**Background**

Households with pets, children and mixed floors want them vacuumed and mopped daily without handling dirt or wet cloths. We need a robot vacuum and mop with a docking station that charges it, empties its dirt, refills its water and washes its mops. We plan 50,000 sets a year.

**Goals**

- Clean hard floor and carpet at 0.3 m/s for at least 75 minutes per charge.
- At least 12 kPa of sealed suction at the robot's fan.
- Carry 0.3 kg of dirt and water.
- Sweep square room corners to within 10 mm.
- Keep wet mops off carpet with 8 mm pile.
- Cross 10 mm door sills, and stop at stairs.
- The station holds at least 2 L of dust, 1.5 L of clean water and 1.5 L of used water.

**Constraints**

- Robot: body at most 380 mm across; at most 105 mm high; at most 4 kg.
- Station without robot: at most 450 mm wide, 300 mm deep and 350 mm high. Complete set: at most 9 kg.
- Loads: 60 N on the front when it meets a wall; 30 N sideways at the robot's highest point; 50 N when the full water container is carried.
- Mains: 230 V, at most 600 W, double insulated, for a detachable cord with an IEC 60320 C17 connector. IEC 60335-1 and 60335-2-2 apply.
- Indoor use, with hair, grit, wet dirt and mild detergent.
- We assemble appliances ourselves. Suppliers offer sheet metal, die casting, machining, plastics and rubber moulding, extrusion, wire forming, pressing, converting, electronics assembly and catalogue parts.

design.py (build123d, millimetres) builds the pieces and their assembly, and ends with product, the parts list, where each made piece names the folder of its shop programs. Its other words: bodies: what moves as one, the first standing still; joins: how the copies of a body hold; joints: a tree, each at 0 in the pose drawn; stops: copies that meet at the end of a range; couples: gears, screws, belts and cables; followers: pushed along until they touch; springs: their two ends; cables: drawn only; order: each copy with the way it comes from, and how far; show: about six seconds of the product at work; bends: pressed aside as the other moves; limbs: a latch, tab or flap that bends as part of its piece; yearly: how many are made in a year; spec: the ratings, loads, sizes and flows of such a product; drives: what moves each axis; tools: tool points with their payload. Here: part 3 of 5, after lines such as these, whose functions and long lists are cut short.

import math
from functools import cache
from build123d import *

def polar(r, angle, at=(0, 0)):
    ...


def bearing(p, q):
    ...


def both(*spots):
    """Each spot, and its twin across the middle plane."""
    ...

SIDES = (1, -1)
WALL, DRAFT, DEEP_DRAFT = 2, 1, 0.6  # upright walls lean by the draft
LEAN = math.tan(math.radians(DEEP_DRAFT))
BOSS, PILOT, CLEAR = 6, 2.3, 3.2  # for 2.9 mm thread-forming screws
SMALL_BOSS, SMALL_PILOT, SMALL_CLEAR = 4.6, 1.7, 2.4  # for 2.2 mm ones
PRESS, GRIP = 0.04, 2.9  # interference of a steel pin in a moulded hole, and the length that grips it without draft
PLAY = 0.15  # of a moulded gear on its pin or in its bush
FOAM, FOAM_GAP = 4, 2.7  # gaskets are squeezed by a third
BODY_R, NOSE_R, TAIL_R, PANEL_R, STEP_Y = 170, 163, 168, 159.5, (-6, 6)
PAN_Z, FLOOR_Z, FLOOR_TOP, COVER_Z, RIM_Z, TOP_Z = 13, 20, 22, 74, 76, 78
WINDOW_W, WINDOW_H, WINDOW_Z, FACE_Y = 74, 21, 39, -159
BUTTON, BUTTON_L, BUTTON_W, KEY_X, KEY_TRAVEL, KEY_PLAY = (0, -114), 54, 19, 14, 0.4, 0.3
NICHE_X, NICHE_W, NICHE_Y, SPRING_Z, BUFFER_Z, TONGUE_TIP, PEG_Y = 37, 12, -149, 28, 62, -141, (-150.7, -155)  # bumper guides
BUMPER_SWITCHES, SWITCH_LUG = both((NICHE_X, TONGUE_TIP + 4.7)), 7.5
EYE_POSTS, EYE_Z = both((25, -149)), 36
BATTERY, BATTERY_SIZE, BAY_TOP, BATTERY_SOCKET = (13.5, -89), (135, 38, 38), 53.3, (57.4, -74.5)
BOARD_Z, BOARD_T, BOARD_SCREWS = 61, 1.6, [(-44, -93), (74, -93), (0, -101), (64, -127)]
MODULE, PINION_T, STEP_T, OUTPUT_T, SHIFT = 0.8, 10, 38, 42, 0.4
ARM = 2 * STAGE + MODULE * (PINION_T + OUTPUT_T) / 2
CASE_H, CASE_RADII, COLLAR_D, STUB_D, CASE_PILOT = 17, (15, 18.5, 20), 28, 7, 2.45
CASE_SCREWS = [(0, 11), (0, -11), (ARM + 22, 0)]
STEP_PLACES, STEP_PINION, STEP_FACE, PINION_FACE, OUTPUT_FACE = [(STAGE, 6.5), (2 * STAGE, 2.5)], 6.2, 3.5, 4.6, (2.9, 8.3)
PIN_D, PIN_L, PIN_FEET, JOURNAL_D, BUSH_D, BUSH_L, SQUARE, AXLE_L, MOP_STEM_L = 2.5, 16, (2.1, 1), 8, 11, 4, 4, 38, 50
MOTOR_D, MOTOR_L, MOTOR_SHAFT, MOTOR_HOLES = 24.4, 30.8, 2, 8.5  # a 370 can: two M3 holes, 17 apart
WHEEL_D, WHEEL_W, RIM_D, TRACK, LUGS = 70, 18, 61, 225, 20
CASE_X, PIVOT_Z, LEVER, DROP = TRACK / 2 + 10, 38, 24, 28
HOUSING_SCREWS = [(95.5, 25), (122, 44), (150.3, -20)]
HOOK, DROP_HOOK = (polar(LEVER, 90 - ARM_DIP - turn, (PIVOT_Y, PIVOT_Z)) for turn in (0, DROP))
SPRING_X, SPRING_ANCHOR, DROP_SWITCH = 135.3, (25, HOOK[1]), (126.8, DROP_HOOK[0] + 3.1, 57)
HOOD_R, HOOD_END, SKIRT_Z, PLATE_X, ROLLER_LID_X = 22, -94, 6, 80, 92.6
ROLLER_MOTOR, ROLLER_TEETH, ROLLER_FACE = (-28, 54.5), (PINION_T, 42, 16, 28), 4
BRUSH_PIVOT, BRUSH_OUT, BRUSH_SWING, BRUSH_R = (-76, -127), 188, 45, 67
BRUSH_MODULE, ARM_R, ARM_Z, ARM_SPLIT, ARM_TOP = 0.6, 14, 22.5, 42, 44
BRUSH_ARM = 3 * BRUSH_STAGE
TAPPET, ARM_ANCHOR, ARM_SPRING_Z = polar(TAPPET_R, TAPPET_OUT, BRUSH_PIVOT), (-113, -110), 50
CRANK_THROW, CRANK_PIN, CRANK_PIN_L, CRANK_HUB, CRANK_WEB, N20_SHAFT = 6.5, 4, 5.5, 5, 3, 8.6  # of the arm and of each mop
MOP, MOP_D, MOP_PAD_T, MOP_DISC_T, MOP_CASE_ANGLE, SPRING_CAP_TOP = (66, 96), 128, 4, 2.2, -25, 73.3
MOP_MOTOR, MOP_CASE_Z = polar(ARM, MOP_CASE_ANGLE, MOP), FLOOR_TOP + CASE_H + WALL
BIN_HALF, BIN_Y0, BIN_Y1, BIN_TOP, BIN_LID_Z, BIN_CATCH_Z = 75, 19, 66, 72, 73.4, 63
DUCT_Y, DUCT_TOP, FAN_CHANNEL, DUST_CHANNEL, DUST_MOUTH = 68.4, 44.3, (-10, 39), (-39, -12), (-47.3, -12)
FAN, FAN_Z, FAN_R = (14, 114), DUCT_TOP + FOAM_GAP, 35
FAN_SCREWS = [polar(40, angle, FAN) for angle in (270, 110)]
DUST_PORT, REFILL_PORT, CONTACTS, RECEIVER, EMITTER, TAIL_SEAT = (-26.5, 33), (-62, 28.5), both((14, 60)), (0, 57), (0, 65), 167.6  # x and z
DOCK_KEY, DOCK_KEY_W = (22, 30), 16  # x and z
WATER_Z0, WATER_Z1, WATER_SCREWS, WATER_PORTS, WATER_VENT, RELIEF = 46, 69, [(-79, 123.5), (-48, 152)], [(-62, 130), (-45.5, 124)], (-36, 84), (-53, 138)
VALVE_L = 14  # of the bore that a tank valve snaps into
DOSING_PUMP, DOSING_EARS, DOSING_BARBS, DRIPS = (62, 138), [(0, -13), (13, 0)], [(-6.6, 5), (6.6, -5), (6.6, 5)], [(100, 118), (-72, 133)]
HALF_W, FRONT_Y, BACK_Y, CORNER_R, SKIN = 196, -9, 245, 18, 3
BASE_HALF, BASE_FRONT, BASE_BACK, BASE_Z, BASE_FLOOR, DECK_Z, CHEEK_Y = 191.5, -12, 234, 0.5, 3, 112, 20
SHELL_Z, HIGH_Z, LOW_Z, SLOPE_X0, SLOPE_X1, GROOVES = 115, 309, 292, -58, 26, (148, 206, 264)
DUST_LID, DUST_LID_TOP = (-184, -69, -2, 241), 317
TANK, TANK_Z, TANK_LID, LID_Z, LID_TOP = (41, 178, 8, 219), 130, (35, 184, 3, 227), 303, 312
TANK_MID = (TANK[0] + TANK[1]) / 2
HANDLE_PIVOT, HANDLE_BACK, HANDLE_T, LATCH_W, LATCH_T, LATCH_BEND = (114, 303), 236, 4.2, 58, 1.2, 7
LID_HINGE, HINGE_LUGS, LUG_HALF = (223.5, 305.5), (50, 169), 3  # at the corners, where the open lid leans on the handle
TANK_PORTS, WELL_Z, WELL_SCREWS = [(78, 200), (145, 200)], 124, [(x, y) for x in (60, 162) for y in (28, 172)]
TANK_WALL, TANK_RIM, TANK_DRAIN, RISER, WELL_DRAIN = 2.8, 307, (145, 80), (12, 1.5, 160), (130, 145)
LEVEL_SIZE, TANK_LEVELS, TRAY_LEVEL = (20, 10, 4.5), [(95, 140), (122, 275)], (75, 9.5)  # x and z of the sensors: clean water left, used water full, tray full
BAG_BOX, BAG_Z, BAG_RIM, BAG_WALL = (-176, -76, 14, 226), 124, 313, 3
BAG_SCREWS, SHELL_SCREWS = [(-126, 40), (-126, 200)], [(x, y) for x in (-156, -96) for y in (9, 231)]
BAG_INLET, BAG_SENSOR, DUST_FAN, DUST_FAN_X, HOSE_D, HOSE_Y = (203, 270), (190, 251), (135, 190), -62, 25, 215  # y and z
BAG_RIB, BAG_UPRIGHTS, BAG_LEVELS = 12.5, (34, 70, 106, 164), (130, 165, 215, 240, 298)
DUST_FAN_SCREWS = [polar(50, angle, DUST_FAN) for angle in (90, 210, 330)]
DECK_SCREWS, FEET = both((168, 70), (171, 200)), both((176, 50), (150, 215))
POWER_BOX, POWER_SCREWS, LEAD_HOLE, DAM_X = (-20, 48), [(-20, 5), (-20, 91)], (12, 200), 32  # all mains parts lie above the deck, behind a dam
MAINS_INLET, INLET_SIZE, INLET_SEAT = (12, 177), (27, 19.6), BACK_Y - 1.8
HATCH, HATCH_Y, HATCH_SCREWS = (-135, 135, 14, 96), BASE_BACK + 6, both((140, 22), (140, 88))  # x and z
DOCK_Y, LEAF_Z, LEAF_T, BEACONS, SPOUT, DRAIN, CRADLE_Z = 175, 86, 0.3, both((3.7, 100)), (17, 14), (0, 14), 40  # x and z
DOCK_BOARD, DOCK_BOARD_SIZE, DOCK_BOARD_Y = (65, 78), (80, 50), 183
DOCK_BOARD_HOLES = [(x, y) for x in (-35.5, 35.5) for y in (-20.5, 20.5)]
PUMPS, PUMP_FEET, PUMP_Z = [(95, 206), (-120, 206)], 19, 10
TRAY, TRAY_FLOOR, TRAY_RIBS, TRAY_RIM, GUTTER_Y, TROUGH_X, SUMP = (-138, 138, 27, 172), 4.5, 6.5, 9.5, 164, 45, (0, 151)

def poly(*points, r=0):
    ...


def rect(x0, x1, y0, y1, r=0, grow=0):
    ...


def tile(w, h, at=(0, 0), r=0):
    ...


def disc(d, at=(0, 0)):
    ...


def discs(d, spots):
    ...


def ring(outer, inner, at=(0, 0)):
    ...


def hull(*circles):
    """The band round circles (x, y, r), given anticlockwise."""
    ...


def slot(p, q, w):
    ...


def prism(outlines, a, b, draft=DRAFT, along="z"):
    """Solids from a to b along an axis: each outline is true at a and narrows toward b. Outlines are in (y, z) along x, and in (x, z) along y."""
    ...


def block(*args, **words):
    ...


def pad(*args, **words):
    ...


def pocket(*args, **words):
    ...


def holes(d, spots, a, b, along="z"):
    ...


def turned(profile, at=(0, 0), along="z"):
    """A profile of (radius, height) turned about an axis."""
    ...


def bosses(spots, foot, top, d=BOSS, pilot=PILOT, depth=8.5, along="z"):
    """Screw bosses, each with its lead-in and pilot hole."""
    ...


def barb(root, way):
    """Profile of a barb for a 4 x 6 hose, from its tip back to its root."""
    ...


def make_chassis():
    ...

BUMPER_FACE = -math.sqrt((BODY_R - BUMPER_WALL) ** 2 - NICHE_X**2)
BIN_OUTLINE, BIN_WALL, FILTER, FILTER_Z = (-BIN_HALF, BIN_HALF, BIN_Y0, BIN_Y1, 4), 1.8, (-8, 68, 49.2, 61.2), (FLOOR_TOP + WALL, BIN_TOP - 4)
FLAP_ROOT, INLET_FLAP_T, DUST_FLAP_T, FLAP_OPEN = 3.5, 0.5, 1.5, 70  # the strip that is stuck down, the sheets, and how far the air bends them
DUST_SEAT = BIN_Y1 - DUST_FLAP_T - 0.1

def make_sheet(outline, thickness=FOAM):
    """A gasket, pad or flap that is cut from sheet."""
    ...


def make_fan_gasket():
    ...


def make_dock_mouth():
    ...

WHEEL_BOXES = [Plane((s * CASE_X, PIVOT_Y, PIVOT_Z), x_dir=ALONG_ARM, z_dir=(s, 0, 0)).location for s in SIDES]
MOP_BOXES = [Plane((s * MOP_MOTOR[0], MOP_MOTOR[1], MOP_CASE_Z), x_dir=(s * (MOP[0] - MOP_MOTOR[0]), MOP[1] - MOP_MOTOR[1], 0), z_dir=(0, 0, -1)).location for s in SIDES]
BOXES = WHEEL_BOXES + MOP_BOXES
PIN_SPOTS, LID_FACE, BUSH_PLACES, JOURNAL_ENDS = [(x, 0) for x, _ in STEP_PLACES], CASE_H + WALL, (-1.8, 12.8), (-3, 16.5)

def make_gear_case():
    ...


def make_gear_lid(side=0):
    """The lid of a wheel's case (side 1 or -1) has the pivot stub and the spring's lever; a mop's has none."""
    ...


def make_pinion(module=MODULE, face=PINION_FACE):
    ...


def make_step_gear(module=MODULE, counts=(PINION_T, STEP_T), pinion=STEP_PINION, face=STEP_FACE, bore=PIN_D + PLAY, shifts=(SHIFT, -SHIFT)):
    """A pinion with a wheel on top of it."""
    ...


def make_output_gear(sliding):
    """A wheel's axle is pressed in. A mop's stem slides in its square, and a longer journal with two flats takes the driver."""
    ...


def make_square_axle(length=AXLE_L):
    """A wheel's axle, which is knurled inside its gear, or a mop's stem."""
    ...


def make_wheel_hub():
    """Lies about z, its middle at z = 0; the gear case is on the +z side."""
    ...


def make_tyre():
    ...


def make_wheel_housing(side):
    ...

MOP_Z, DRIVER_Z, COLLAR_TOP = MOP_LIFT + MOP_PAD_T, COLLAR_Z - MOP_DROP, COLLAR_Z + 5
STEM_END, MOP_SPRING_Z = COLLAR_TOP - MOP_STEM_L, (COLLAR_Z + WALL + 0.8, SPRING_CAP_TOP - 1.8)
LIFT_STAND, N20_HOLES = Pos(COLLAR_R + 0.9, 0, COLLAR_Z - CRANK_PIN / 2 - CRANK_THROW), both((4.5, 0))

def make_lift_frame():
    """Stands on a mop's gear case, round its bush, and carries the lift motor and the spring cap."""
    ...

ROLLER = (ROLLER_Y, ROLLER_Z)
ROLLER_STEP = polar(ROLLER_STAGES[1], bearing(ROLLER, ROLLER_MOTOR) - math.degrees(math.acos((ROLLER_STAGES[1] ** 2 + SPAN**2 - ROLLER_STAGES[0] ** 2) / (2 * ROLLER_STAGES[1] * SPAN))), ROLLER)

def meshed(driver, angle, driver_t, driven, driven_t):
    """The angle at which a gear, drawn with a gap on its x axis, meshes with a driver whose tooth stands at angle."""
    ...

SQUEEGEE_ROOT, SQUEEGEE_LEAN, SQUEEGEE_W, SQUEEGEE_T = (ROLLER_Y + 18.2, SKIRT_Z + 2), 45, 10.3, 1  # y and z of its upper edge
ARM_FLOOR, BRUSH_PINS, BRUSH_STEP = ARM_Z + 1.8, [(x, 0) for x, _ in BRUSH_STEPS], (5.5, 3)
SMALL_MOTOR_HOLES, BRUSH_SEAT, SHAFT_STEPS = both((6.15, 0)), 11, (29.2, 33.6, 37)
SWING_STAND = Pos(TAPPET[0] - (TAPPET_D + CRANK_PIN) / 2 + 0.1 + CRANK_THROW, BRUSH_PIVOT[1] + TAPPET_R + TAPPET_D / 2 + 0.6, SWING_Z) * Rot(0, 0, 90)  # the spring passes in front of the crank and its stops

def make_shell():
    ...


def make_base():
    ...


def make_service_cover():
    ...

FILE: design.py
def make_deck():
    plan, top = (SKIN + 0.4 - HALF_W, HALF_W - SKIN - 0.4, FRONT_Y + SKIN + 0.4, BACK_Y - 4.6), DECK_Z + SKIN
    with BuildPart() as deck:
        pad(rect(*plan, 16.5), DECK_Z, DECK_Z + 10)
        pad(rect(*plan, 16.5, grow=1.8), DECK_Z, SHELL_Z)  # the shell stands on this ledge
        pocket(rect(*plan, 16.5, grow=-2), DECK_Z + 10, top)
        with BuildSketch() as cheek:  # rounds the top of the bay's mouth
            with BuildLine():
                Polyline((CHEEK_Y - 11, DECK_Z - 1), (CHEEK_Y - 11.1, DECK_Z), (CHEEK_Y + 0.9, DECK_Z), (CHEEK_Y + 0.7, DECK_Z - 12), (CHEEK_Y - 0.2, DECK_Z - 12))
                RadiusArc((CHEEK_Y - 0.2, DECK_Z - 12), (CHEEK_Y - 11, DECK_Z - 1), -11.5)
            make_face()
        for side in SIDES:
            add(block(cheek.face(), side * 180, side * HALF_W, 0, "x") & block(rect(side * (BASE_HALF - 3), side * BASE_HALF, 0, 30), DECK_Z, DECK_Z - 13, DEEP_DRAFT))
        pad([rect(plan[0] + 1, plan[1] - 1, y, y + 1.6) for y in (18, 108, 158)] + [rect(-70, -68.4, plan[2] + 1, plan[3] - 1)], top, top + 6)
        pad(rect(DAM_X, DAM_X + 1.8, plan[2] + 1, plan[3] - 1), top, WELL_Z + 3)  # higher than the rim: water from the tank's side cannot reach the mains
        openings = [(HOSE_D + 9, (DUST_PORT[0], HOSE_Y - 4)), (14, LEAD_HOLE)]
        pad([disc(d + 3.8, at) for d, at in openings], top, WELL_Z)
        pad([rect(x - 20, x + 20, y, y + 1.8) for x in (-130, 130) for y in (DOCK_Y - 1.9, DOCK_Y + WALL + 0.1)], DECK_Z, DECK_Z - 5)
        bosses(WELL_SCREWS + BAG_SCREWS + POWER_SCREWS, top, WELL_Z)
        for at in TANK_PORTS:  # socket for the tank's spigot and its O-ring, with a hose barb below
            add(turned([*barb(DECK_Z, -1), (8.7, DECK_Z), (8.5, WELL_Z), (0, WELL_Z)], at))
            add(turned([(0, 102), (1.4, 102), (1.55, top), (5.4, top), (5.5, WELL_Z - 2.6), (6.5, WELL_Z - 2.6), (6.5, WELL_Z), (0, WELL_Z)], at), mode=Mode.SUBTRACT)
        holes(CLEAR, DECK_SCREWS, DECK_Z, top)
        pocket([disc(d, at) for d, at in openings], WELL_Z, DECK_Z)
        holes(12, [WELL_DRAIN], DECK_Z, top)
    return deck.part


def make_dock_wall():
    back = DOCK_Y + WALL
    board_posts = [(DOCK_BOARD[0] + x, DOCK_BOARD[1] + z) for x, z in DOCK_BOARD_HOLES]
    with BuildPart() as wall:
        pad(rect(-186, 186, BASE_FLOOR, DECK_Z, 2), DOCK_Y, back, 0, "y")
        pad([rect(-170, 170, 48.5, 50), *(rect(x, x + 1.5, 8, DECK_Z - 8) for x in (-160, -90, 120, 160))], back, back + 5, along="y")
        add(turned([(0, TAIL_SEAT + 3), (12.7, TAIL_SEAT + 3), (12.8, DOCK_Y), (HOSE_D / 2 + 0.1, back), (HOSE_D / 2, back + 11), (0, back + 11)], DUST_PORT, "y"))
        pocket(disc(21, DUST_PORT), back + 11, TAIL_SEAT, DEEP_DRAFT, "y")
        for s in SIDES:  # a cradle centres the robot's tail and stops it
            add(block(rect(s * 85, s * 125, CRADLE_Z - 1.4, CRADLE_Z + 1.4), DOCK_Y, 105, DEEP_DRAFT, "y") - block(disc(2 * TAIL_R - 0.68), 0, DECK_Z, 0))
        pad([tile(1.2, 10, (x + s * (LEAF_W / 2 + 0.8), LEAF_Z + 2)) for x, _ in CONTACTS for s in SIDES], DOCK_Y, DOCK_Y - 1.2, 0, "y")  # keep the leaves upright
        half, (key_x, key_z), key_root = DOCK_KEY_W / 2, DOCK_KEY, TAIL_R - 4.8  # a pointed key turns the robot straight before the nozzle enters
        point = poly((key_x - half, DOCK_Y), (key_x - half, key_root), (key_x - 1, key_root - 12), (key_x + 1, key_root - 12), (key_x + half, key_root), (key_x + half, DOCK_Y))
        add(block(point, key_z - 2, key_z + 2, 0) & block(tile(DOCK_KEY_W + 0.2, 2.8, DOCK_KEY), DOCK_Y, key_root - 13, DEEP_DRAFT, "y"))
        pad(tile(2.2, 12, (0, BEACONS[0][1])), DOCK_Y, DOCK_Y - 40, DEEP_DRAFT, "y")  # parts the two beams, between which the robot steers in
        for at, tip in ((REFILL_PORT, 154.5), (SPOUT, GUTTER_Y + 5)):  # nozzles, each with a barb behind, onto which a clip squeezes the hose
            add(turned([*barb(back, 1), (2.8, DOCK_Y), (2.45, tip + 2), (2.15, tip), (0, tip)], at, "y"))
            pocket(disc(2.8, at), back + 9, tip, 0.5, "y")
        bosses(board_posts, back, DOCK_BOARD_Y, depth=7, along="y")
        leaf_screws = [(x, LEAF_Z) for x, _ in CONTACTS]
        pad(discs(BOSS, leaf_screws), back, back + 5, along="y")
        holes(PILOT, leaf_screws, DOCK_Y, back + 5, "y")
        holes(3, [(x, LEAF_Z + 7) for x, _ in CONTACTS], DOCK_Y, back, "y")
        holes(5.1, [*BEACONS, RECEIVER, EMITTER], DOCK_Y, back, "y")
        holes(8, [DRAIN], DOCK_Y, back, "y")
        pocket(tile(*LEVEL_SIZE[:2], TRAY_LEVEL), DOCK_Y, back, 0, "y")
    return wall.part


def make_wash_tray():
    """The pads are lowered onto its ribs, 3 mm under the rim. Clean water runs along the gutter and through a trough under each pad, and leaves through the strainer."""
    baffle = GUTTER_Y - 1.6
    with BuildPart() as tray:
        pad(rect(*TRAY, 30), TRAY_RIM, BASE_FLOOR)
        pad(rect(-25, 25, TRAY[2] - 7, TRAY[2] + 1, 2), TRAY_RIM, TRAY_RIM - 1.6, 0)  # grip
        pocket(rect(*TRAY, 30, grow=-1.8), TRAY_RIM, TRAY_FLOOR)
        pocket(disc(12, SUMP), TRAY_FLOOR, TRAY_FLOOR - 0.4, 0)
        pad([slot(polar(14, 90 - s * a, at), polar(56, 90 - s * a, at), 2) for s, at in zip(SIDES, both(MOP)) for a in (30, 150, 270)], TRAY_FLOOR, TRAY_RIBS, 3)  # scrubbing ribs
        pad([rect(s * (TROUGH_X + k * 4 - 0.8), s * (TROUGH_X + k * 4 + 0.8), MOP[1] + 16, TRAY[3] - 1.5 if k > 0 else GUTTER_Y) for s in SIDES for k in SIDES], TRAY_FLOOR, TRAY_RIBS, 0)
        pad(rect(4 - TROUGH_X, TROUGH_X - 4, baffle, GUTTER_Y), TRAY_FLOOR, TRAY_RIM - 0.5)
        pad(rect(DRAIN[0] - 7, SPOUT[0] + 8, baffle - 0.1, GUTTER_Y + 0.1), TRAY_FLOOR, DRAIN[1] + 3.5)  # stops the jet, and carries the drain elbow
        pocket(hull((*DRAIN, 2.5), (DRAIN[0], DRAIN[1] + 10, 2.7)), baffle - 1, GUTTER_Y + 1, 0, "y")
        pad([disc(2.4, polar(8.5, a, SUMP)) for a in range(0, 360, 30)], TRAY_FLOOR, TRAY_RIM - 0.5, 2)  # straining teeth
    return tray.part


LEAF_FOOT, LEAF_RUNS, LEAF_BENDS, LEAF_R, LEAF_W, LEAF_FREE = (-10, 6), (19.6, 5), (19, -50), 2, 8, 6  # free: it springs 2 mm further out, and presses with 1 N


def make_charging_leaf():
    """Stands with its foot on z = 0 and runs along x from the screw hole."""
    with BuildPart() as leaf:
        with BuildSketch(Plane.XZ):
            with BuildLine():
                path = Line(*((x, LEAF_T / 2) for x in LEAF_FOOT))
                for angle, run in zip(LEAF_BENDS, LEAF_RUNS):
                    bend = JernArc(path @ 1, path % 1, LEAF_R + LEAF_T / 2, angle)
                    path = Line(bend @ 1, bend @ 1 + (bend % 1) * run)
            trace(line_width=LEAF_T)
        extrude(amount=LEAF_W / 2, both=True)
        holes(CLEAR, [(0, 0)], 0, LEAF_T)
    return leaf.part


def bag_box_ports():
    """Inlet hole, sensor hole and fan grille in the wall toward the middle."""
    wall = BAG_BOX[1]
    grille = [tile(3.5, h, (DUST_FAN[0] + y, DUST_FAN[1]), 1) for y, h in ((-11, 18), (-5.5, 27), (0, 30), (5.5, 27), (11, 18))]
    return prism(disc(21, BAG_INLET), wall + 14, wall - 5, DEEP_DRAFT, "x") + prism([*grille, disc(5.2, BAG_SENSOR)], wall + 1, wall - 5.5, DEEP_DRAFT, "x")


def make_bag_box():
    wall, seat = BAG_BOX[1], HIGH_Z - SKIN
    with BuildPart() as box:
        pad(rect(*BAG_BOX, 10), seat, BAG_Z, DEEP_DRAFT)
        pad(rect(*BAG_BOX, 10), seat, BAG_RIM, DEEP_DRAFT)
        pad([rect(x - 1, x + 1, y, min(max(y, BAG_BOX[2] + 1), BAG_BOX[3] - 1)) for x, y in SHELL_SCREWS], seat, seat - 8, DEEP_DRAFT)
        pad(discs(BOSS, SHELL_SCREWS), seat, seat - 9, DEEP_DRAFT)
        pad(disc(HOSE_D + 0.25, BAG_INLET), wall - 1.5, wall + 14, 0.55, "x")
        ribs = [rect(y - 1, y + 1, BAG_LEVELS[0], BAG_LEVELS[-1]) for y in BAG_UPRIGHTS] + [rect(BAG_BOX[2] + 13, BAG_BOX[3] - 13, z - 1, z + 1) for z in BAG_LEVELS]
        for x, side in zip(BAG_BOX[:2], (-1, 1)):  # the long walls bend less than 1 mm under the vacuum
            pad(ribs, x - side * 2.2, x + side * BAG_RIB, along="x")
        pad(ring(42, 34, DUST_FAN), wall - 2, DUST_FAN_X - FOAM_GAP, along="x")
        bosses(DUST_FAN_SCREWS, wall - 2.2, DUST_FAN_X, depth=8, along="x")
        pocket(rect(*BAG_BOX, 10, grow=-BAG_WALL), BAG_RIM, BAG_Z + 2, DEEP_DRAFT)  # thick, for 15 kPa of vacuum
        pad([rect(BAG_BOX[0] + 4, wall - 4, y, y + 1.5) for y in (60, 120, 180)], BAG_Z + 2, BAG_Z + 8)
        pad([rect(wall - 9.5, wall - 2.4, DUST_FAN[0] + y - 1.4, DUST_FAN[0] + y + 1.4) for y in (-36, -18, 18, 36)], BAG_Z + 2, DUST_FAN[1] + 25, 0.5)  # keep the bag off the grille
        holes(PILOT, SHELL_SCREWS, seat, seat - 7.8)
        holes(CLEAR, BAG_SCREWS, BAG_Z, BAG_Z + 2)
        add(bag_box_ports(), mode=Mode.SUBTRACT)
    return box.part


def make_dust_lid():
    under = DUST_LID_TOP - WALL
    with BuildPart() as lid:
        pad(rect(*DUST_LID, 12), HIGH_Z, DUST_LID_TOP)
        fillet(lid.edges().group_by(Axis.Z)[-1], 1)
        pocket(rect(*DUST_LID, 12, grow=-1.8), HIGH_Z, under)
        pad(rect(*BAG_BOX, 10, grow=-BAG_WALL - 0.4) - rect(*BAG_BOX, 10, grow=-BAG_WALL - 1.8), under, HIGH_Z)  # enters the box
        pad([rect(BAG_BOX[0] + 4.2, BAG_BOX[1] - 4.2, y - 0.6, y + 0.6) for y in range(50, 200, 35)], under, HIGH_Z, DEEP_DRAFT)
    return lid.part


def make_dust_lid_seal():
    """The vacuum draws the lid down on it."""
    return make_sheet(rect(*BAG_BOX, 10, grow=1.4) - rect(*BAG_BOX, 10, grow=-BAG_WALL - 0.3), 3)


def make_tank_well():
    with BuildPart() as well:
        pad(rect(*TANK, 10, grow=3.6), LOW_Z, WELL_Z, DEEP_DRAFT)
        pad(rect(29, 190, -1, HANDLE_BACK, 14), LOW_Z, LOW_Z + 1.6, 0)
        pocket(rect(*TANK, 10, grow=1.5), LOW_Z + 1.6, WELL_Z + 2, DEEP_DRAFT)
        pad([rect(TANK[0] + 8, TANK[1] - 8, y, y + 1.5) for y in (45, 115, 185)], WELL_Z + 2, TANK_Z)
        pad([ring(10, 7, at) for at in WELL_SCREWS], WELL_Z + 2, TANK_Z - 1, 0)  # keep spilt water from the screw holes
        holes(5, [WELL_DRAIN], WELL_Z, WELL_Z + 2)  # it drips from here through the deck into the wash tray
        holes(CLEAR, WELL_SCREWS, WELL_Z, WELL_Z + 2)
        add([turned([(5.5, WELL_Z + 2), (9.2, WELL_Z + 2), (9.1, TANK_Z - 1), (7.8, TANK_Z - 1)], at) for at in TANK_PORTS])  # funnels for the spigots
        holes(11, TANK_PORTS, WELL_Z, WELL_Z + 2)
    return well.part


CATCH_Y, CATCH_Z, LID_UNDER, LATCH_END, LATCH_LIP = TANK_LID[2] + LATCH_T - 1, 297.5, LID_TOP - WALL, LOW_Z + 2.2, 5


def tank_bores(side):
    """Bores for the handle's pin and the lid's pin on one side."""
    wall, lug = TANK[side > 0], HINGE_LUGS[side > 0]
    return prism(disc(4 - PRESS, HANDLE_PIVOT), wall + side * 7, wall - side * 0.9, 0, "x") + prism(disc(3 - PRESS, LID_HINGE), lug + side * (LUG_HALF + 0.5), lug - side * (LUG_HALF + 0.5), 0, "x")


def make_tank():
    """Clean water on one side of the divider, used water on the other."""
    with BuildPart() as tank:
        pad(rect(*TANK, 10), CATCH_Z, TANK_Z, DEEP_DRAFT)
        pad(rect(*TANK, 10), CATCH_Z, TANK_RIM, DEEP_DRAFT)
        for side in SIDES:
            wall = TANK[side > 0]
            pad(disc(8, HANDLE_PIVOT), wall - side, wall + side * 6.2, along="x")
        for x in HINGE_LUGS:
            lug = slot(LID_HINGE, (LID_HINGE[0] - 0.2, CATCH_Z - 4), 6) + rect(TANK[3] - 2, LID_HINGE[0], CATCH_Z - 2, LID_HINGE[1])
            add(block(lug, x - LUG_HALF - 1, x + LUG_HALF + 1, 0, "x") & block(rect(x - LUG_HALF, x + LUG_HALF, TANK[3] - 1.5, 240), CATCH_Z, LID_TOP, DEEP_DRAFT))
        pad(poly((TANK[2] + 1, CATCH_Z), (CATCH_Y, CATCH_Z), (CATCH_Y, CATCH_Z + 1.3), (CATCH_Y + 1.2, CATCH_Z + 3), (TANK[2] + 1, CATCH_Z + 3)), TANK_MID - 20, TANK_MID + 20, 0, "x")
        divider = tile(1.3, 300, (TANK_MID, 100))
        pocket(rect(*TANK, 10, grow=-TANK_WALL) - divider, TANK_RIM, TANK_Z + 2, 0.5)
        pocket(rect(*TANK, 10, grow=-1.3) - divider, TANK_RIM, TANK_RIM - 1.5, 0)  # leaves a narrow bead for the seal
        pocket([tile(3, 6, (TANK_MID + s * 20, TANK[3])) for s in SIDES], TANK_RIM, TANK_RIM - 1.5, 0)  # a vent for each half
        pad(disc(RISER[0] + 3.6, TANK_PORTS[1]), TANK_Z + 2, TANK_Z + 11)  # socket of the riser
        pocket(disc(RISER[0] + 0.15, TANK_PORTS[1]), TANK_Z + 11, TANK_Z + 2, 0.5)
        holes(16, [TANK_DRAIN], TANK_Z, TANK_Z + 2)  # the used water is let out here
        add([turned([(0, TANK_Z), (5, TANK_Z), (4.9, TANK_Z - 10), (4.3, TANK_Z - 12), (0, TANK_Z - 12)], at) for at in TANK_PORTS])
        pocket(discs(7, TANK_PORTS), TANK_Z + 2, TANK_Z - 12, DEEP_DRAFT)
        add(tank_bores(1) + tank_bores(-1), mode=Mode.SUBTRACT)
    return tank.part


def make_riser():
    """Used water enters the tank at the top, and none stands on the valve."""
    d, wall, length = RISER
    return make_sleeve(d, d - 2 * wall, 0, length)


def make_tank_seal():
    """Closes each half of the tank by itself."""
    halves = [rect(x0, x1, TANK[2] + 3.5, TANK[3] - 3.5, 6.5) for x0, x1 in ((TANK[0] + 3.5, TANK_MID - 2.5), (TANK_MID + 2.5, TANK[1] - 3.5))]
    return make_sheet(rect(*TANK, 10, grow=1) - halves)


def latch_window():
    return prism(rect(TANK_MID - 21, TANK_MID + 21, CATCH_Z - 0.1, CATCH_Z + 5), TANK_LID[2] - 2, TANK_LID[2] + 3, 0, "y")


def lid_bores(side):
    lug = HINGE_LUGS[side > 0]
    return prism(disc(3.2, LID_HINGE), lug + side * (LUG_HALF + 9.5), lug + side * LUG_HALF, 0, "x")


def tank_lid_form():
    form = block(rect(*TANK_LID, 14), LID_Z, LID_TOP)
    return form.fillet(1, form.edges().group_by(Axis.Z)[-1])

def make_tank_lid():
    """Its latch is part of it, and springs over the tank's catch; a finger draws it off by the lip."""
    front, latch = TANK_LID[2], (TANK_MID - LATCH_W / 2, TANK_MID + LATCH_W / 2)
    with BuildPart() as lid:
        add(tank_lid_form())
        pocket(rect(*TANK_LID, 14, grow=-1.8), LID_Z, LID_UNDER)
        pocket(rect(HINGE_LUGS[0] - LUG_HALF - 1, HINGE_LUGS[1] + LUG_HALF + 1, LID_HINGE[0] - 2, BACK_Y), LID_Z, LID_UNDER)  # room for the lugs; the skirt runs into the knuckles
        pocket([tile(6, 9.4, (x, HANDLE_PIVOT[0])) for x in TANK_LID[:2]], LID_Z, LID_Z + 4.6)
        pocket([tile(1.6, 9, (x, front + 1)) for x in (latch[0] - 0.8, latch[1] + 0.8)], LID_Z - 1, LID_TOP, 0)  # slits free the latch
        pocket(rect(latch[0] - 1, latch[1] + 1, front + LATCH_T, front + 4), LID_Z, LID_UNDER)
        lip = [(LATCH_T, LID_Z), (LATCH_T - 0.1, LATCH_END), (0.1 - LATCH_LIP, LATCH_END), (-LATCH_LIP, LATCH_END + 3), (1.1 - LATCH_LIP, LATCH_END + 3), (1.2 - LATCH_LIP, LATCH_END + 1.4), (-0.1, LATCH_END + 1.4), (0, LID_Z)]
        add(block(poly(*[(front + u, z) for u, z in lip]), *latch, 0, "x") & block(rect(*latch, front - 10, front + 10), LID_Z, LOW_Z, DEEP_DRAFT))
        pad([rect(TANK_MID + s * 2.7, TANK_MID + s * 4, TANK[2] + 12, TANK[3] - 12) for s in SIDES], LID_UNDER, LID_Z, DEEP_DRAFT)  # stiffen it over the divider
        add(latch_window(), mode=Mode.SUBTRACT)
        for side in SIDES:
            x = HINGE_LUGS[side > 0] + side * (LUG_HALF + 2)
            knuckle = hull((*LID_HINGE, 2.9), (LID_HINGE[0], LID_TOP, 3.1))
            add(block(knuckle, x - 2, x + 2, 0, "x") & block(rect(x - 1.7, x + 1.7, 200, 240) & rect(*TANK_LID, 14, grow=-0.4), LID_UNDER, CATCH_Z, DEEP_DRAFT))
            add(lid_bores(side), mode=Mode.SUBTRACT)
        add([turned([(0, LID_TOP - 0.6), (6, LID_TOP - 0.6), (9, LID_TOP), (0, LID_TOP)], (TANK_MID, y)) for y in (56, 162)], mode=Mode.SUBTRACT)
    return lid.part


def handle_bore(side):
    x = TANK_LID[side > 0]
    return prism(disc(4.2, HANDLE_PIVOT), x + side * 6, x, 0, "x")


def make_tank_handle():
    inside = (TANK_LID[0] - 0.5, TANK_LID[1] + 0.5, 0, HANDLE_BACK - HANDLE_T)
    band, half = rect(*inside, 7, grow=HANDLE_T) - rect(*inside, 3), LID_TOP - HANDLE_PIVOT[1]
    with BuildPart() as handle:
        pad(band, HANDLE_PIVOT[1], LID_TOP + 1)
        pad(band, HANDLE_PIVOT[1], LOW_Z)
        add(prism(slot(HANDLE_PIVOT, (BACK_Y, HANDLE_PIVOT[1]), 2 * half), 0, HALF_W, 0, "x"), mode=Mode.INTERSECT)
        add(handle_bore(1) + handle_bore(-1), mode=Mode.SUBTRACT)
    return handle.part


def make_dock_board():
    with BuildPart() as board:
        pad(tile(*DOCK_BOARD_SIZE), 0, BOARD_T, 0)
        holes(CLEAR, DOCK_BOARD_HOLES, 0, BOARD_T)
    return board.part


# ---------------------------------------------------------------- springs and bought parts

WHEEL_SPRING_ENDS = [(SPRING_ANCHOR[0] + 3.2, HOOK[1]), (HOOK[0] - 3, HOOK[1])]  # the crowns of its hooks: in the shelf's hole, and beyond the lever's post
WHEEL_SPRING = dict(wire=1, outer=8, active_coils=43, free_length=58, fitted_length=round(math.dist(*WHEEL_SPRING_ENDS), 1), ends="hooks")  # 18.5 N, or 7.5 N at the wheel
BUMPER_SEAT = BUMPER_FACE + 1.2
BUMPER_SPRING = dict(wire=0.4, outer=4.4, active_coils=12, free_length=17.5, fitted_length=round(NICHE_Y + 0.5 - BUMPER_SEAT, 1), ends="closed")  # 1 to 2.2 N
MOP_SPRING = dict(wire=0.6, outer=10, active_coils=6, free_length=30, fitted_length=round(MOP_SPRING_Z[1] - MOP_SPRING_Z[0], 1), ends="closed")  # with its weight, a pad presses the floor with up to 2.8 N
ARM_SPRING_ENDS = [(*polar(-r, bearing(a, b), a), ARM_SPRING_Z) for r, a, b in ((1.9, ARM_ANCHOR, TAPPET), (2.3, TAPPET, ARM_ANCHOR))]  # each hook goes round its post
ARM_SPRING = dict(wire=0.6, outer=5.4, active_coils=28, free_length=26.5, fitted_length=round(math.dist(*ARM_SPRING_ENDS), 1), ends="hooks")  # 3 to 8 N: the arm gives way to 1.1 N at its nose


def make_round(*profile):
    """Any part that is a plain profile about z."""
    with BuildPart() as part:
        add(turned(profile))
    return part.part


def make_sleeve(outer, inner, z0, z1):
    with BuildPart() as sleeve:
        pad(ring(outer, inner), z0, z1, 0)
    return sleeve.part


def make_spring(spring):
    return make_sleeve(spring["outer"], spring["outer"] - 2 * spring["wire"], 0, spring["fitted_length"])


def make_screw(d, length, head, high, point=0.8):
    """A pan head screw with a cross recess; point is the length of its tip, in diameters."""
    tip = d * (0.1 if point > 0.5 else 0.38)
    with BuildPart() as screw:
        add(turned([(0, -length), (tip, -length), (d / 2, point * d - length), (d / 2, 0), (head / 2, 0), (head / 2, high / 2), (0.3 * head, high), (0, high)]))
        pocket(tile(0.5 * head, 0.12 * head) + tile(0.12 * head, 0.5 * head), high, high / 2, 0)
    return screw.part


def make_pin(d, length):
    return make_round((0, 0), (0.4 * d, 0), (d / 2, d / 10), (d / 2, length - d / 10), (0.4 * d, length), (0, length))


def make_e_clip():
    with BuildPart() as clip:
        pad(ring(7, 3.2) - rect(0, 4, -1.35, 1.35), 0, 0.6, 0)
    return clip.part


def make_o_ring():
    with BuildPart() as o_ring:
        Torus(5.9, 1)
    return o_ring.part


def make_motor(encoder=False):
    with BuildPart() as motor:
        add(turned([(0, -MOTOR_L), (MOTOR_D / 2 - 0.6, -MOTOR_L), (MOTOR_D / 2, 0.6 - MOTOR_L), (MOTOR_D / 2, 0), (3.08, 0), (3.08, 1.7), (0, 1.7)]))
        if encoder:  # Hall board with its keyed socket
            pad(disc(22), -MOTOR_L, -MOTOR_L - 2, 0)
            pad(tile(12, 3.5, (0, 8.6)), -MOTOR_L - 2, -MOTOR_L - 6.5, 0)
        else:
            pad([tile(2, 0.6, (0, y)) for y in (-9, 9)], -MOTOR_L, -MOTOR_L - 1.6, 0)
        holes(3, both((MOTOR_HOLES, 0)), 0, -4.5)
        holes(16.2, [(0, 0)], -5.5, 2 - MOTOR_L)
        holes(MOTOR_SHAFT + 0.05, [(0, 0)], -MOTOR_L - 2, 2)
    return motor.part


def make_rotor(shaft, back=MOTOR_L, armature=15.6, magnet=False):
    with BuildPart() as rotor:
        pad(disc(MOTOR_SHAFT), -back, shaft, 0)
        pad(disc(armature), -7, 8 - back, 0)
        pad(disc(5), 8 - back, 3 - back, 0)  # commutator
        if magnet:
            add(turned([(0, -back), (1, -back), (1, -back - 2.6), (6, -back - 2.6), (6, -back - 5.4), (0, -back - 5.4)]))
    return rotor.part


def make_small_motor():
    with BuildPart() as motor:
        pad(disc(20) & tile(22, 15), 0, -25, 0)
        pad(disc(6), -26.5, 1.6, 0)
        holes(2, SMALL_MOTOR_HOLES, 0, -3.5)
        holes(13, [(0, 0)], -5.5, -23)
        holes(MOTOR_SHAFT + 0.05, [(0, 0)], -25, 2)
    return motor.part


def make_n20():
    with BuildPart() as motor:
        pad(tile(12, 10), 0, -9, 0)
        pad(disc(12) & tile(14, 10), -9, -24, 0)
        pad(disc(4), 0, 0.7, 0)
        pad([tile(0.4, 1.5, at) for at in N20_HOLES], -24, -25.5, 0)  # solder tags
        holes(1.6, N20_HOLES, 0, -3)
        holes(3.05, [(0, 0)], -6, 1)
    return motor.part


def make_n20_shaft():
    with BuildPart() as shaft:
        pad(disc(3), -6, N20_SHAFT, 0)
        pocket(rect(-2, 2, 1, 2), 2, 9, 0)
    return shaft.part


def make_scanner():
    with BuildPart() as base:
        pad(disc(42), 0, 12, 0)
        pad(slot((-26, 0), (26, 0), 8), 0, 2, 0)
        pad(tile(10, 5, (0, -21)), 2, 7, 0)  # socket
        holes(CLEAR, both((26, 0)), 0, 2)
        holes(12.05, [(0, 0)], 3, 12)
    return base.part


def make_scanner_head():
    with BuildPart() as head:
        add(turned([(0, 3), (6, 3), (6, 12.5), (18, 12.5), (18, 31.5), (16.5, 33), (0, 33)]))
        holes(6, both((4.5, 26.5)), 14, 19, "y")  # laser and receiver
    return head.part


def make_blower():
    """Flat scroll: air comes in from below and leaves toward +y."""
    ears = [(x - FAN[0], y - FAN[1]) for x, y in FAN_SCREWS]
    with BuildPart() as blower:
        pad(disc(2 * FAN_R) + rect(13, FAN_R, 0, 36), 0, 22, 0)
        pad([slot((0, 0), at, 8) for at in ears], 0, WALL, 0)
        pad(disc(34), 22, 23.6, 0)  # its driver board
        pad(tile(10, 4, (0, -20)), 22, 26, 0)
        pocket(disc(2 * FAN_R - 3) + rect(14.5, FAN_R - 1.5, 0, 40), 3, 20.5, 0)
        pad(disc(24), 20.5, 13, 0)
        holes(28, [(0, 0)], 0, 3)
        holes(3.05, [(0, 0)], 12, 22)
        holes(CLEAR, ears, 0, WALL)
    return blower.part


def make_impeller(d, z0, z1, shaft, reach, armature=None):
    with BuildPart() as impeller:
        if armature:
            pad(disc(armature), 32, 62, 0)
        pad(disc(d), z1 - 1, z1, 0)
        pad([slot(polar(d / 4.5, a), polar(d / 2 - 1, a + 35), 1) for a in range(0, 360, 40)], z1 - 1, z0, 0)
        pad(disc(shaft), z1, reach, 0)
    return impeller.part


def make_station_fan():
    """Its inlet lies on z = 0."""
    ears = [(y - DUST_FAN[0], z - DUST_FAN[1]) for y, z in DUST_FAN_SCREWS]
    with BuildPart() as fan:
        add(turned([(0, 0), (44, 0), (44, 28), (30, 34), (30, 72), (12, 80), (0, 80)]))
        pad([slot((0, 0), at, 10) for at in ears], 0, WALL, 0)
        holes(85, [(0, 0)], 3, 22)
        holes(30, [(0, 0)], 0, 3)
        holes(8.05, [(0, 0)], 22, 74)
        holes(37, [(0, 0)], 30, 65)
        holes(7, [polar(37, a) for a in range(0, 360, 30)], 20, 34)
        holes(CLEAR, ears, 0, WALL)
    return fan.part


def make_battery():
    with BuildPart() as pack:
        pad(tile(*BATTERY_SIZE[1:], (0, BATTERY_SIZE[2] / 2), 9), -BATTERY_SIZE[0] / 2, BATTERY_SIZE[0] / 2, 0, "x")
        pad(tile(14, 7, (BATTERY_SOCKET[0] - BATTERY[0], BATTERY_SOCKET[1] - BATTERY[1])), 30, BATTERY_SIZE[2] + 2, 0)  # keyed socket; it lets the pack in one way round only
    return pack.part


def make_cliff_sensor():
    with BuildPart() as sensor:
        pad(tile(13.8, 7.8), 13.5, FLOOR_TOP, 0)
        pad(poly((-7.5, FLOOR_Z), (-6.9, FLOOR_Z - 2), (6.9, FLOOR_Z - 2), (7.5, FLOOR_Z)), -2, 2, 0, "y")  # barbs
        pocket([tile(1, 9, (s * 5.6, 0)) for s in SIDES], 16, FLOOR_TOP + 3, 0)
        pad(tile(16, 10, r=1), FLOOR_TOP, 28, 0)
        holes(4.5, both((3.4, 0)), 13.5, 15.5)
    return sensor.part


def make_obstacle_sensor():
    with BuildPart() as sensor:
        pad(rect(-20, 20, FACE_Y + 3, FACE_Y + 14), WINDOW_Z - 4, WINDOW_Z + 7, 0)
        pad(slot(*EYE_POSTS, 7), EYE_Z, EYE_Z + WALL, 0)
        holes(6, both((10, WINDOW_Z + 1.5)), FACE_Y + 3, FACE_Y + 4, "y")
        holes(CLEAR, EYE_POSTS, EYE_Z, EYE_Z + WALL)
    return sensor.part


SWITCH_HINGE, SWITCH_SWING = (-3.2, 0.4), 32


def make_switch():
    """Its face lies on y = 0, with the lever in front and the lug behind."""
    with BuildPart() as switch:
        pad(rect(-4, 4, 0, 5), 0, 4, 0)
        pad(slot((0, 4), (0, SWITCH_LUG), 4.6), 2.5, 4, 0)
        pocket(rect(-4, -2.2, 0, 1.2), 0.5, 3.5, 0)
        pad(disc(0.6, SWITCH_HINGE), 0.5, 3.5, 0)
        holes(SMALL_CLEAR, [(0, SWITCH_LUG)], 0, 4)
    return switch.part


def make_switch_lever():
    with BuildPart() as lever:
        pad(disc(1.2, SWITCH_HINGE) + slot((SWITCH_HINGE[0], -0.2), (2.8, -4.35), 0.25), 0.55, 3.45, 0)
        holes(0.65, [SWITCH_HINGE], 0, 4)
    return lever.part


def make_key():
    with BuildPart() as key:
        pad(tile(6, 6), 0, 3.5, 0)
        holes(3.55, [(0, 0)], 2.5 - KEY_TRAVEL, 3.5)
    return key.part


def make_dosing_pump():
    with BuildPart() as pump:
        pad(tile(17, 17, r=3), -5, 12, 0)
        pad(disc(12) & tile(14, 10), 12, 30, 0)
        pad([slot((0, 0), at, 7) for at in DOSING_EARS], 0, WALL, 0)
        pad(discs(2.5, DOSING_BARBS), 12, 18, 0)  # one inlet, and an outlet for each mop
        holes(CLEAR, DOSING_EARS, 0, WALL)
    return pump.part


def make_pump(barbs):
    with BuildPart() as pump:
        pad(slot((0, -PUMP_FEET), (0, PUMP_FEET), 9), 0, WALL, 0)
        pad(tile(28, 28, (0, 15), 5), -20, 4, 0, "x")
        pad(disc(27, (0, 15)), 4, 42, 0, "x")
        pad(discs(5, [(0, 22), (7, 10), (-7, 10)][:barbs]), -20, -28, 0, "x")
        holes(CLEAR, [(0, -PUMP_FEET), (0, PUMP_FEET)], 0, WALL)
    return pump.part


def make_power_box():
    feet = [(0, y - POWER_BOX[1]) for _, y in POWER_SCREWS]
    with BuildPart() as box:
        pad(tile(44, 76, r=3), 0, 110, 0)
        pad(slot(*feet, 12), 0, WALL, 0)
        holes(CLEAR, feet, 0, WALL)
    return box.part


def make_mains_inlet():
    with BuildPart() as inlet:
        pad(tile(30.5, 23, r=2), 0, 2, 0, "y")
        pad(tile(*INLET_SIZE, r=2), 0, -17, 0, "y")
        pad(poly(*((s * (INLET_SIZE[0] / 2 + u), y) for s, u, y in ((1, 0.7, -3.2), (1, 0, -7), (-1, 0, -7), (-1, 0.7, -3.2)))), -3, 3, 0)  # barbs
        pocket(poly((-12.2, -8.2), (12.2, -8.2), (12.2, 3), (7, 8.2), (-7, 8.2), (-12.2, 3)), 2, -15, 0, "y")
        pad([tile(2, 4, at) for at in both((7, -2))], -15, -3, 0, "y")
    return inlet.part


def make_drain_elbow():
    """Rides on the tray, with its foot 0.8 over the sump; its tail plugs into the socket in the dock wall."""
    with BuildPart() as elbow:
        pad(disc(5, DRAIN), SUMP[1], DOCK_Y + 5, 0, "y")
        pad(disc(7, DRAIN), GUTTER_Y + 0.1, GUTTER_Y + 1.6, 0, "y")
        pad(disc(6, SUMP), TRAY_FLOOR + 0.4, DRAIN[1] + 3, 0)
        holes(3.2, [DRAIN], SUMP[1], DOCK_Y + 5, "y")
        holes(3.6, [SUMP], BASE_FLOOR, DRAIN[1] + 1.8)
    return elbow.part


def make_level_sensor():
    """Its face lies on z = 0."""
    with BuildPart() as sensor:
        pad(tile(*LEVEL_SIZE[:2], r=1), 0, LEVEL_SIZE[2], 0)
    return sensor.part


def make_filter():
    x0, x1, y0, y1 = FILTER
    with BuildPart() as pleats:
        pad(rect(x0, x1, y0, y1), *FILTER_Z, 0)
        pocket([poly((x, y0), (x + 3.4, y0), (x + 1.7, y1 - 2)) for x in range(x0 + 4, x1 - 6, 4)], FILTER_Z[0] + 3, FILTER_Z[1] - 3.5, 0)
    return pleats.part


def make_dust_bag():
    x0, x1, y0, y1 = BAG_BOX
    outline = (x0 + 12, x1 - 10, y0 + 6, y1 - 6, 14)
    with BuildPart() as bag:
        pad(rect(*outline), BAG_Z + 8, 298, 0)
        pad(tile(30, 44, (BAG_INLET[0] - 2, BAG_INLET[1]), 3), x1 - 20, x1 - 3.8, 0, "x")  # collar
        pad(disc(21.2, BAG_INLET), x1 - 3.8, x1 + 2, 0, "x")  # its rubber neck plugs into the inlet
        pocket(rect(*outline, grow=-1), BAG_Z + 9, 297, 0)
        holes(17.5, [BAG_INLET], x1 - 21, x1 + 2, "x")
    return bag.part


def make_dust_hose():
    x, z = DUST_PORT
    with BuildPart() as hose:
        with BuildLine() as way:
            FilletPolyline((x, DOCK_Y + 4, z), (x, HOSE_Y, z), (x, BAG_INLET[0], BAG_INLET[1]), (BAG_BOX[1] + 3, *BAG_INLET), radius=24)
        with BuildSketch(Plane((x, DOCK_Y + 4, z), z_dir=(0, 1, 0))):
            Circle(HOSE_D / 2 + 1.5)
            Circle(HOSE_D / 2 - 0.1, mode=Mode.SUBTRACT)
        sweep(path=way.wire())
    return hose.part


# ---------------------------------------------------------------- assembly


def toward(point, way, turn=0):
    """A place whose z points the given way."""
    across = (-way[1], way[0], 0) if way[0] and way[1] else (0, 1, 0) if way[0] else (1, 0, 0)
    return Plane(point, z_dir=way, x_dir=across).location * Rot(0, 0, turn)


def down_at(spots, z, frame=Pos()):
    """Places for screws that are driven downward."""
    return [frame * Pos(*at, z) for at in spots]


def up_at(spots, z, frame=Pos()):
    return [frame * Pos(*at, z) * Rot(180, 0, 0) for at in spots]


def copies(piece, places):
    return [place * piece for place in places]


RIGHT, LEFT, BACK, FRONT, UP, DOWN = (-1, 0, 0), (1, 0, 0), (0, 1, 0), (0, -1, 0), (0, 0, 1), (0, 0, -1)  # as the robot sees them
WHEEL_PLACES = [box * Pos(ARM, 0, -1 - WHEEL_W / 2) for box in WHEEL_BOXES]
MOP_PLACES = [Pos(*at) * Rot(0, 0, bearing((s * MOP_MOTOR[0], MOP_MOTOR[1]), at)) for s, at in zip(SIDES, both(MOP))]
SWITCH_PLACES = down_at(both(DROP_SWITCH[:2]), DROP_SWITCH[2]) + down_at(BUMPER_SWITCHES, FLOOR_TOP)
LIFT_PLACES = [Pos(*at) * Rot(0, 0, 90 - 90 * s) for s, at in zip(SIDES, both(MOP))]
STANDS = [place * LIFT_STAND for place in LIFT_PLACES] + [SWING_STAND]
N20_PLACES = [stand * toward((N20_SHAFT, 0, 0), RIGHT) for stand in STANDS]
SHAFT_PLACES = [place * Rot(0, 0, turn) for place, turn in zip(N20_PLACES, (-90, -90, 0))]  # a mop's crank points up, and the arm's points outward
BRUSH_HUB = polar(BRUSH_ARM, BRUSH_OUT, BRUSH_PIVOT)
BRUSH_PLACE = Pos(*BRUSH_HUB) * Rot(0, 0, BRUSH_OUT + 180)
ROLLER_PINION_TURN = bearing(ROLLER_MOTOR, ROLLER_STEP)
ROLLER_STEP_TURN = meshed(ROLLER_MOTOR, ROLLER_PINION_TURN, ROLLER_TEETH[0], ROLLER_STEP, ROLLER_TEETH[1])
ROLLER_TURN = meshed(ROLLER_STEP, ROLLER_STEP_TURN, ROLLER_TEETH[2], ROLLER, ROLLER_TEETH[3])
ROLLER_STEP_GEAR = dict(counts=ROLLER_TEETH[2:0:-1], pinion=4.4, shifts=(0.15, -SHIFT))
BRUSH_STEP_GEAR = dict(module=BRUSH_MODULE, pinion=BRUSH_STEP[0], face=BRUSH_STEP[1], bore=2 + PLAY)
BRUSH_PINION = dict(module=BRUSH_MODULE, face=4)
ROLLER_MOTOR_PLACE = toward((PLATE_X - 0.05, *ROLLER_MOTOR), LEFT, 45)
DOCK_BOARD_PLACE = toward((DOCK_BOARD[0], DOCK_BOARD_Y, DOCK_BOARD[1]), BACK)
DUST_FAN_PLACE = toward((DUST_FAN_X, *DUST_FAN), LEFT)
INLET_FLAP_PLACE = toward((0, BIN_Y0 + BIN_WALL + INLET_FLAP_T + BIN_TOP * LEAN, 0), FRONT) * Rot(DEEP_DRAFT, 0, 0)
DUST_FLAP_PLACE = toward((0, DUST_SEAT + DUST_FLAP_T, 0), FRONT)
SQUEEGEE_PLACE = Pos(0, *SQUEEGEE_ROOT) * Rot(-SQUEEGEE_LEAN, 0, 0) * Pos(0, 0, -SQUEEGEE_T)
LEVEL_PLACES = [toward((x, TANK[3] + 3.6 - (LOW_Z - z) * LEAN, z), (0, 1, -LEAN)) for x, z in TANK_LEVELS] + [toward((TRAY_LEVEL[0], DOCK_Y + WALL - LEVEL_SIZE[2], TRAY_LEVEL[1]), BACK)]
BAG_SENSOR_PLACE = toward((BAG_BOX[1] + 1 - (HIGH_Z - SKIN - BAG_SENSOR[1]) * LEAN, *BAG_SENSOR), (-1, 0, LEAN))
BARBS = [toward((*at, DECK_Z), DOWN) for at in TANK_PORTS] + [toward((x, DOCK_Y + WALL, z), BACK) for x, z in (SPOUT, REFILL_PORT)]
on_roller = lambda x, way=LEFT: toward((x, *ROLLER), way, way[0] * ROLLER_TURN)

if __name__ == "__main__":
    long_screw, screw, board_screw, short_screw = (make_screw(2.9, length, 5.5, 2.4) for length in (13, 9.5, 8, 6.5))
    brush_screw, small_screw = (make_screw(2.2, length, 4.2, 1.8) for length in (9.5, 6.5))
    n20_screw = make_screw(1.6, 4, 3.2, 1.3, 0.12)
    magnet = make_round((0, 0), (2.85, 0), (3, 0.2), (3, 1.8), (2.85, 2), (0, 2))
    lamp = make_round((0, -4), (1.5, -4), (1.5, 0), (2.9, 0), (2.9, 1), (2.5, 1), (2.5, 6.1), (1.8, 7.9), (0, 8.6))
    eye = make_round((0, -3), (2.9, -3), (2.9, 1), (2.5, 1), (2.5, 3), (0, 3.2))
    flat_lamp = make_round((0, -3), (1.5, -3), (1.5, 0), (2.9, 0), (2.9, 1), (2.5, 1), (2.5, 3.2), (0, 3.2))
    tank_valve = make_round((1.5, -1), (3.5, -1), (4.1, 0), (3.75, 0), (3.75, VALVE_L), (4.1, VALVE_L), (3.5, VALVE_L + 1), (1.5, VALVE_L + 1))  # the used water's is fitted the other way up
    drain_socket = make_round((3.4, -1.5), (5, -1.5), (5, 0), (4.15, 0), (4.15, 2), (4.8, 2), (4, 6), (2.5, 7), (2.5, 14), (1.6, 14), (1.6, 5.5), (2.35, 5.5), (2.35, 0))
    drain_plug = make_round((0, -2), (11, -2), (11, 0), (8.2, 0), (8.2, 2), (8.9, 2.6), (7.6, 5), (6, 5), (6, 0), (0, 0))
    refill_valve = make_round((5.2, -1.5), (6, -1.5), (6, 0), (4.7, 0), (4.7, 7), (5.3, 7), (4.7, 9), (1.6, 10), (1.6, 15), (1, 15), (1, 6), (2.1, 5), (2.1, 1))
    assembly = Compound(children=[
        make_base(),  # Base-1
        *copies(make_round((0, -3), (4.2, -3), (5, 0), (0, 0)), down_at(FEET, BASE_FLOOR)),  # Foot
        make_wash_tray(),  # Wash tray-1
        make_dock_wall(),  # Dock wall-1
        toward((DUST_PORT[0], TAIL_SEAT - 1, DUST_PORT[1]), BACK) * make_dock_mouth(),  # Dock mouth-1
        *copies(make_charging_leaf(), [toward((x, DOCK_Y, LEAF_Z), FRONT, -90) for x, _ in CONTACTS]),  # Charging leaf
        *copies(short_screw, [toward((x, DOCK_Y - LEAF_T, LEAF_Z), FRONT) for x, _ in CONTACTS]),  # Leaf screw
        *copies(lamp, [toward((x, DOCK_Y + WALL + 1, z), FRONT) for x, z in BEACONS]),  # Beacon
        *copies(eye, [toward((RECEIVER[0], 164.8, RECEIVER[1]), BACK), toward((EMITTER[0], DOCK_Y + WALL + 1, EMITTER[1]), FRONT)]),  # Dock receiver
        *copies(flat_lamp, [toward((EMITTER[0], 164.9, EMITTER[1]), BACK), toward((RECEIVER[0], DOCK_Y + WALL + 1, RECEIVER[1]), FRONT)]),  # Link emitter
        *copies(make_level_sensor(), LEVEL_PLACES),  # Level sensor
        toward((DRAIN[0], DOCK_Y, DRAIN[1]), BACK) * drain_socket,  # Drain socket-1
        *copies(make_sleeve(7.2, 6, 1, 4.5), BARBS),  # Hose clip
        DOCK_BOARD_PLACE * make_dock_board(),  # Dock board-1
        *copies(board_screw, down_at(DOCK_BOARD_HOLES, BOARD_T, DOCK_BOARD_PLACE)),  # Dock board screw
        make_drain_elbow(),  # Drain elbow-1
        Pos(*PUMPS[0], PUMP_Z) * make_pump(3),  # Clean pump-1
        Pos(*PUMPS[1], PUMP_Z) * Rot(0, 0, 180) * make_pump(2),  # Used pump-1
        *copies(screw, down_at([(x, y + k * PUMP_FEET) for x, y in PUMPS for k in SIDES], PUMP_Z + WALL)),  # Pump screw
        Pos(MAINS_INLET[0], INLET_SEAT, MAINS_INLET[1]) * make_mains_inlet(),  # Mains inlet-1
        make_service_cover(),  # Service cover-1
        *copies(screw, [toward((x, HATCH_Y + WALL, z), BACK) for x, z in HATCH_SCREWS]),  # Service cover screw
        make_deck(),  # Deck-1
        *copies(screw, down_at(DECK_SCREWS, DECK_Z + SKIN)),  # Deck screw
        *copies(make_o_ring(), down_at(TANK_PORTS, WELL_Z - 1.5)),  # Port seal
        Pos(*POWER_BOX, WELL_Z) * make_power_box(),  # Power box-1
        make_bag_box(),  # Bag box-1
        BAG_SENSOR_PLACE * make_round((0, -4), (3.2, -4), (3.2, 1), (2.5, 1), (2.5, 3.8), (0, 3.8)),  # Bag sensor-1
        make_tank_well(),  # Tank well-1
        *copies(screw, down_at(POWER_SCREWS + BAG_SCREWS + WELL_SCREWS, WELL_Z + WALL)),  # Station screw
        *copies(make_fan_gasket(), [Pos(*FAN, DUCT_TOP), DUST_FAN_PLACE * Pos(0, 0, -FOAM_GAP)]),  # Fan gasket
        DUST_FAN_PLACE * make_station_fan(),  # Station fan-1
        DUST_FAN_PLACE * make_impeller(78, 3.5, 14, 8, 73, 36),  # Station impeller-1
        *copies(screw, [toward((DUST_FAN_X + WALL, *at), LEFT) for at in DUST_FAN_SCREWS]),  # Station fan screw
        make_dust_hose(),  # Dust hose-1
        *copies(make_sleeve(HOSE_D + 4.6, HOSE_D + 3, 0, 7), [toward((DUST_PORT[0], DOCK_Y + 5, DUST_PORT[1]), BACK), toward((BAG_BOX[1] + 5, *BAG_INLET), LEFT)]),  # Hose clamp
        make_shell(),  # Shell-1
        *copies(screw, down_at(SHELL_SCREWS, HIGH_Z)),  # Shell screw
        make_dust_bag(),  # Dust bag-1
        make_dust_lid(),  # Dust lid-1
        Pos(0, 0, DUST_LID_TOP - WALL - 3) * make_dust_lid_seal(),  # Dust lid seal-1
        make_tank(),  # Tank-1
        *copies(tank_valve, down_at(TANK_PORTS, TANK_Z + 2 - VALVE_L) + down_at([RELIEF], WATER_Z0 + 1.8 - VALVE_L)),  # Tank valve
        Pos(*TANK_PORTS[1], TANK_Z + 2) * make_riser(),  # Riser-1
        Pos(*TANK_DRAIN, TANK_Z) * drain_plug,  # Drain plug-1
        Pos(0, 0, LID_UNDER - FOAM) * make_tank_seal(),  # Tank seal-1
        make_tank_lid(),  # Tank lid-1
        *copies(make_pin(3, 10), [toward((HINGE_LUGS[s > 0] - s * LUG_HALF, *LID_HINGE), (s, 0, 0)) for s in SIDES]),  # Lid pin
        make_tank_handle(),  # Tank handle-1
        *copies(make_pin(4, 10), [toward((TANK[s > 0] + s * 0.6, *HANDLE_PIVOT), (s, 0, 0)) for s in SIDES]),  # Handle pin
        make_chassis(),  # Chassis-1
        *copies(make_gear_case(), BOXES),  # Gear case
        *copies(make_sleeve(BUSH_D, JOURNAL_D, 0, BUSH_L), [box * Pos(ARM, 0, z) for box in BOXES for z in BUSH_PLACES] + [on_roller(PLATE_X)]),  # Bush
        *copies(make_motor(True), WHEEL_BOXES),  # Wheel motor
        *copies(make_rotor(CASE_H - 0.4, magnet=True), WHEEL_BOXES),  # Wheel rotor
        *copies(make_motor(), MOP_BOXES),  # Mop motor
        *copies(make_rotor(CASE_H - 0.4), MOP_BOXES),  # Mop rotor
        *copies(make_screw(3, 5, 5.6, 2.4, 0.12), [at for box in BOXES + [ROLLER_MOTOR_PLACE * Pos(0, 0, 0.05)] for at in down_at(both((MOTOR_HOLES, 0)), WALL, box)]),  # Motor screw
        *copies(make_pinion(), [box * Pos(0, 0, CASE_H - 4.9) for box in BOXES] + [toward((ROLLER_LID_X - 4.9, *ROLLER_MOTOR), LEFT, ROLLER_PINION_TURN)]),  # Pinion
        *copies(make_pin(PIN_D, PIN_L), [box * Pos(*at, foot) for box in BOXES for at, foot in zip(PIN_SPOTS, PIN_FEET)]),  # Gear pin
        *copies(make_step_gear(), [box * Pos(x, 0, z) for box in BOXES for x, z in STEP_PLACES]),  # Step gear
        *copies(make_output_gear(False), [box * Pos(ARM, 0, 0) for box in WHEEL_BOXES]),  # Wheel gear
        *copies(make_output_gear(True), [box * Pos(ARM, 0, 0) for box in MOP_BOXES]),  # Mop gear
        WHEEL_BOXES[0] * make_gear_lid(1),  # Left arm lid-1
        WHEEL_BOXES[1] * make_gear_lid(-1),  # Right arm lid-1
        *copies(make_gear_lid(), MOP_BOXES),  # Mop gear lid
        *copies(screw, [at for box in WHEEL_BOXES for at in down_at(CASE_SCREWS, LID_FACE, box)]),  # Arm screw
        *copies(long_screw, [at for box in MOP_BOXES for at in down_at(CASE_SCREWS, LID_FACE + WALL, box)]),  # Mop screw
        *copies(make_square_axle(), [at * Pos(0, 0, 1.6 - WHEEL_W / 2) for at in WHEEL_PLACES]),  # Wheel axle
        *copies(make_square_axle(MOP_STEM_L), [box * Pos(ARM, 0, MOP_CASE_Z - COLLAR_TOP) for box in MOP_BOXES]),  # Mop stem
        *copies(make_wheel_hub(), WHEEL_PLACES),  # Wheel hub
        *copies(make_tyre(), WHEEL_PLACES),  # Tyre
        *copies(make_spring(WHEEL_SPRING), [toward((s * SPRING_X, *WHEEL_SPRING_ENDS[0]), FRONT, 90) for s in SIDES]),  # Wheel spring
        make_wheel_housing(1),  # Left wheel housing-1
        make_wheel_housing(-1),  # Right wheel housing-1
        *copies(screw, down_at(both(*HOUSING_SCREWS), PIVOT_Z + WALL)),  # Housing screw
        *copies(make_switch(), SWITCH_PLACES),  # Switch
        *copies(make_switch_lever(), SWITCH_PLACES),  # Switch lever
        *copies(small_screw, up_at(both((DROP_SWITCH[0], DROP_SWITCH[1] + SWITCH_LUG)), DROP_SWITCH[2] + 2.5) + down_at([(x, y + SWITCH_LUG) for x, y in BUMPER_SWITCHES], FLOOR_TOP + 4)),  # Switch screw
        *copies(make_lift_frame(), LIFT_PLACES),  # Lift frame
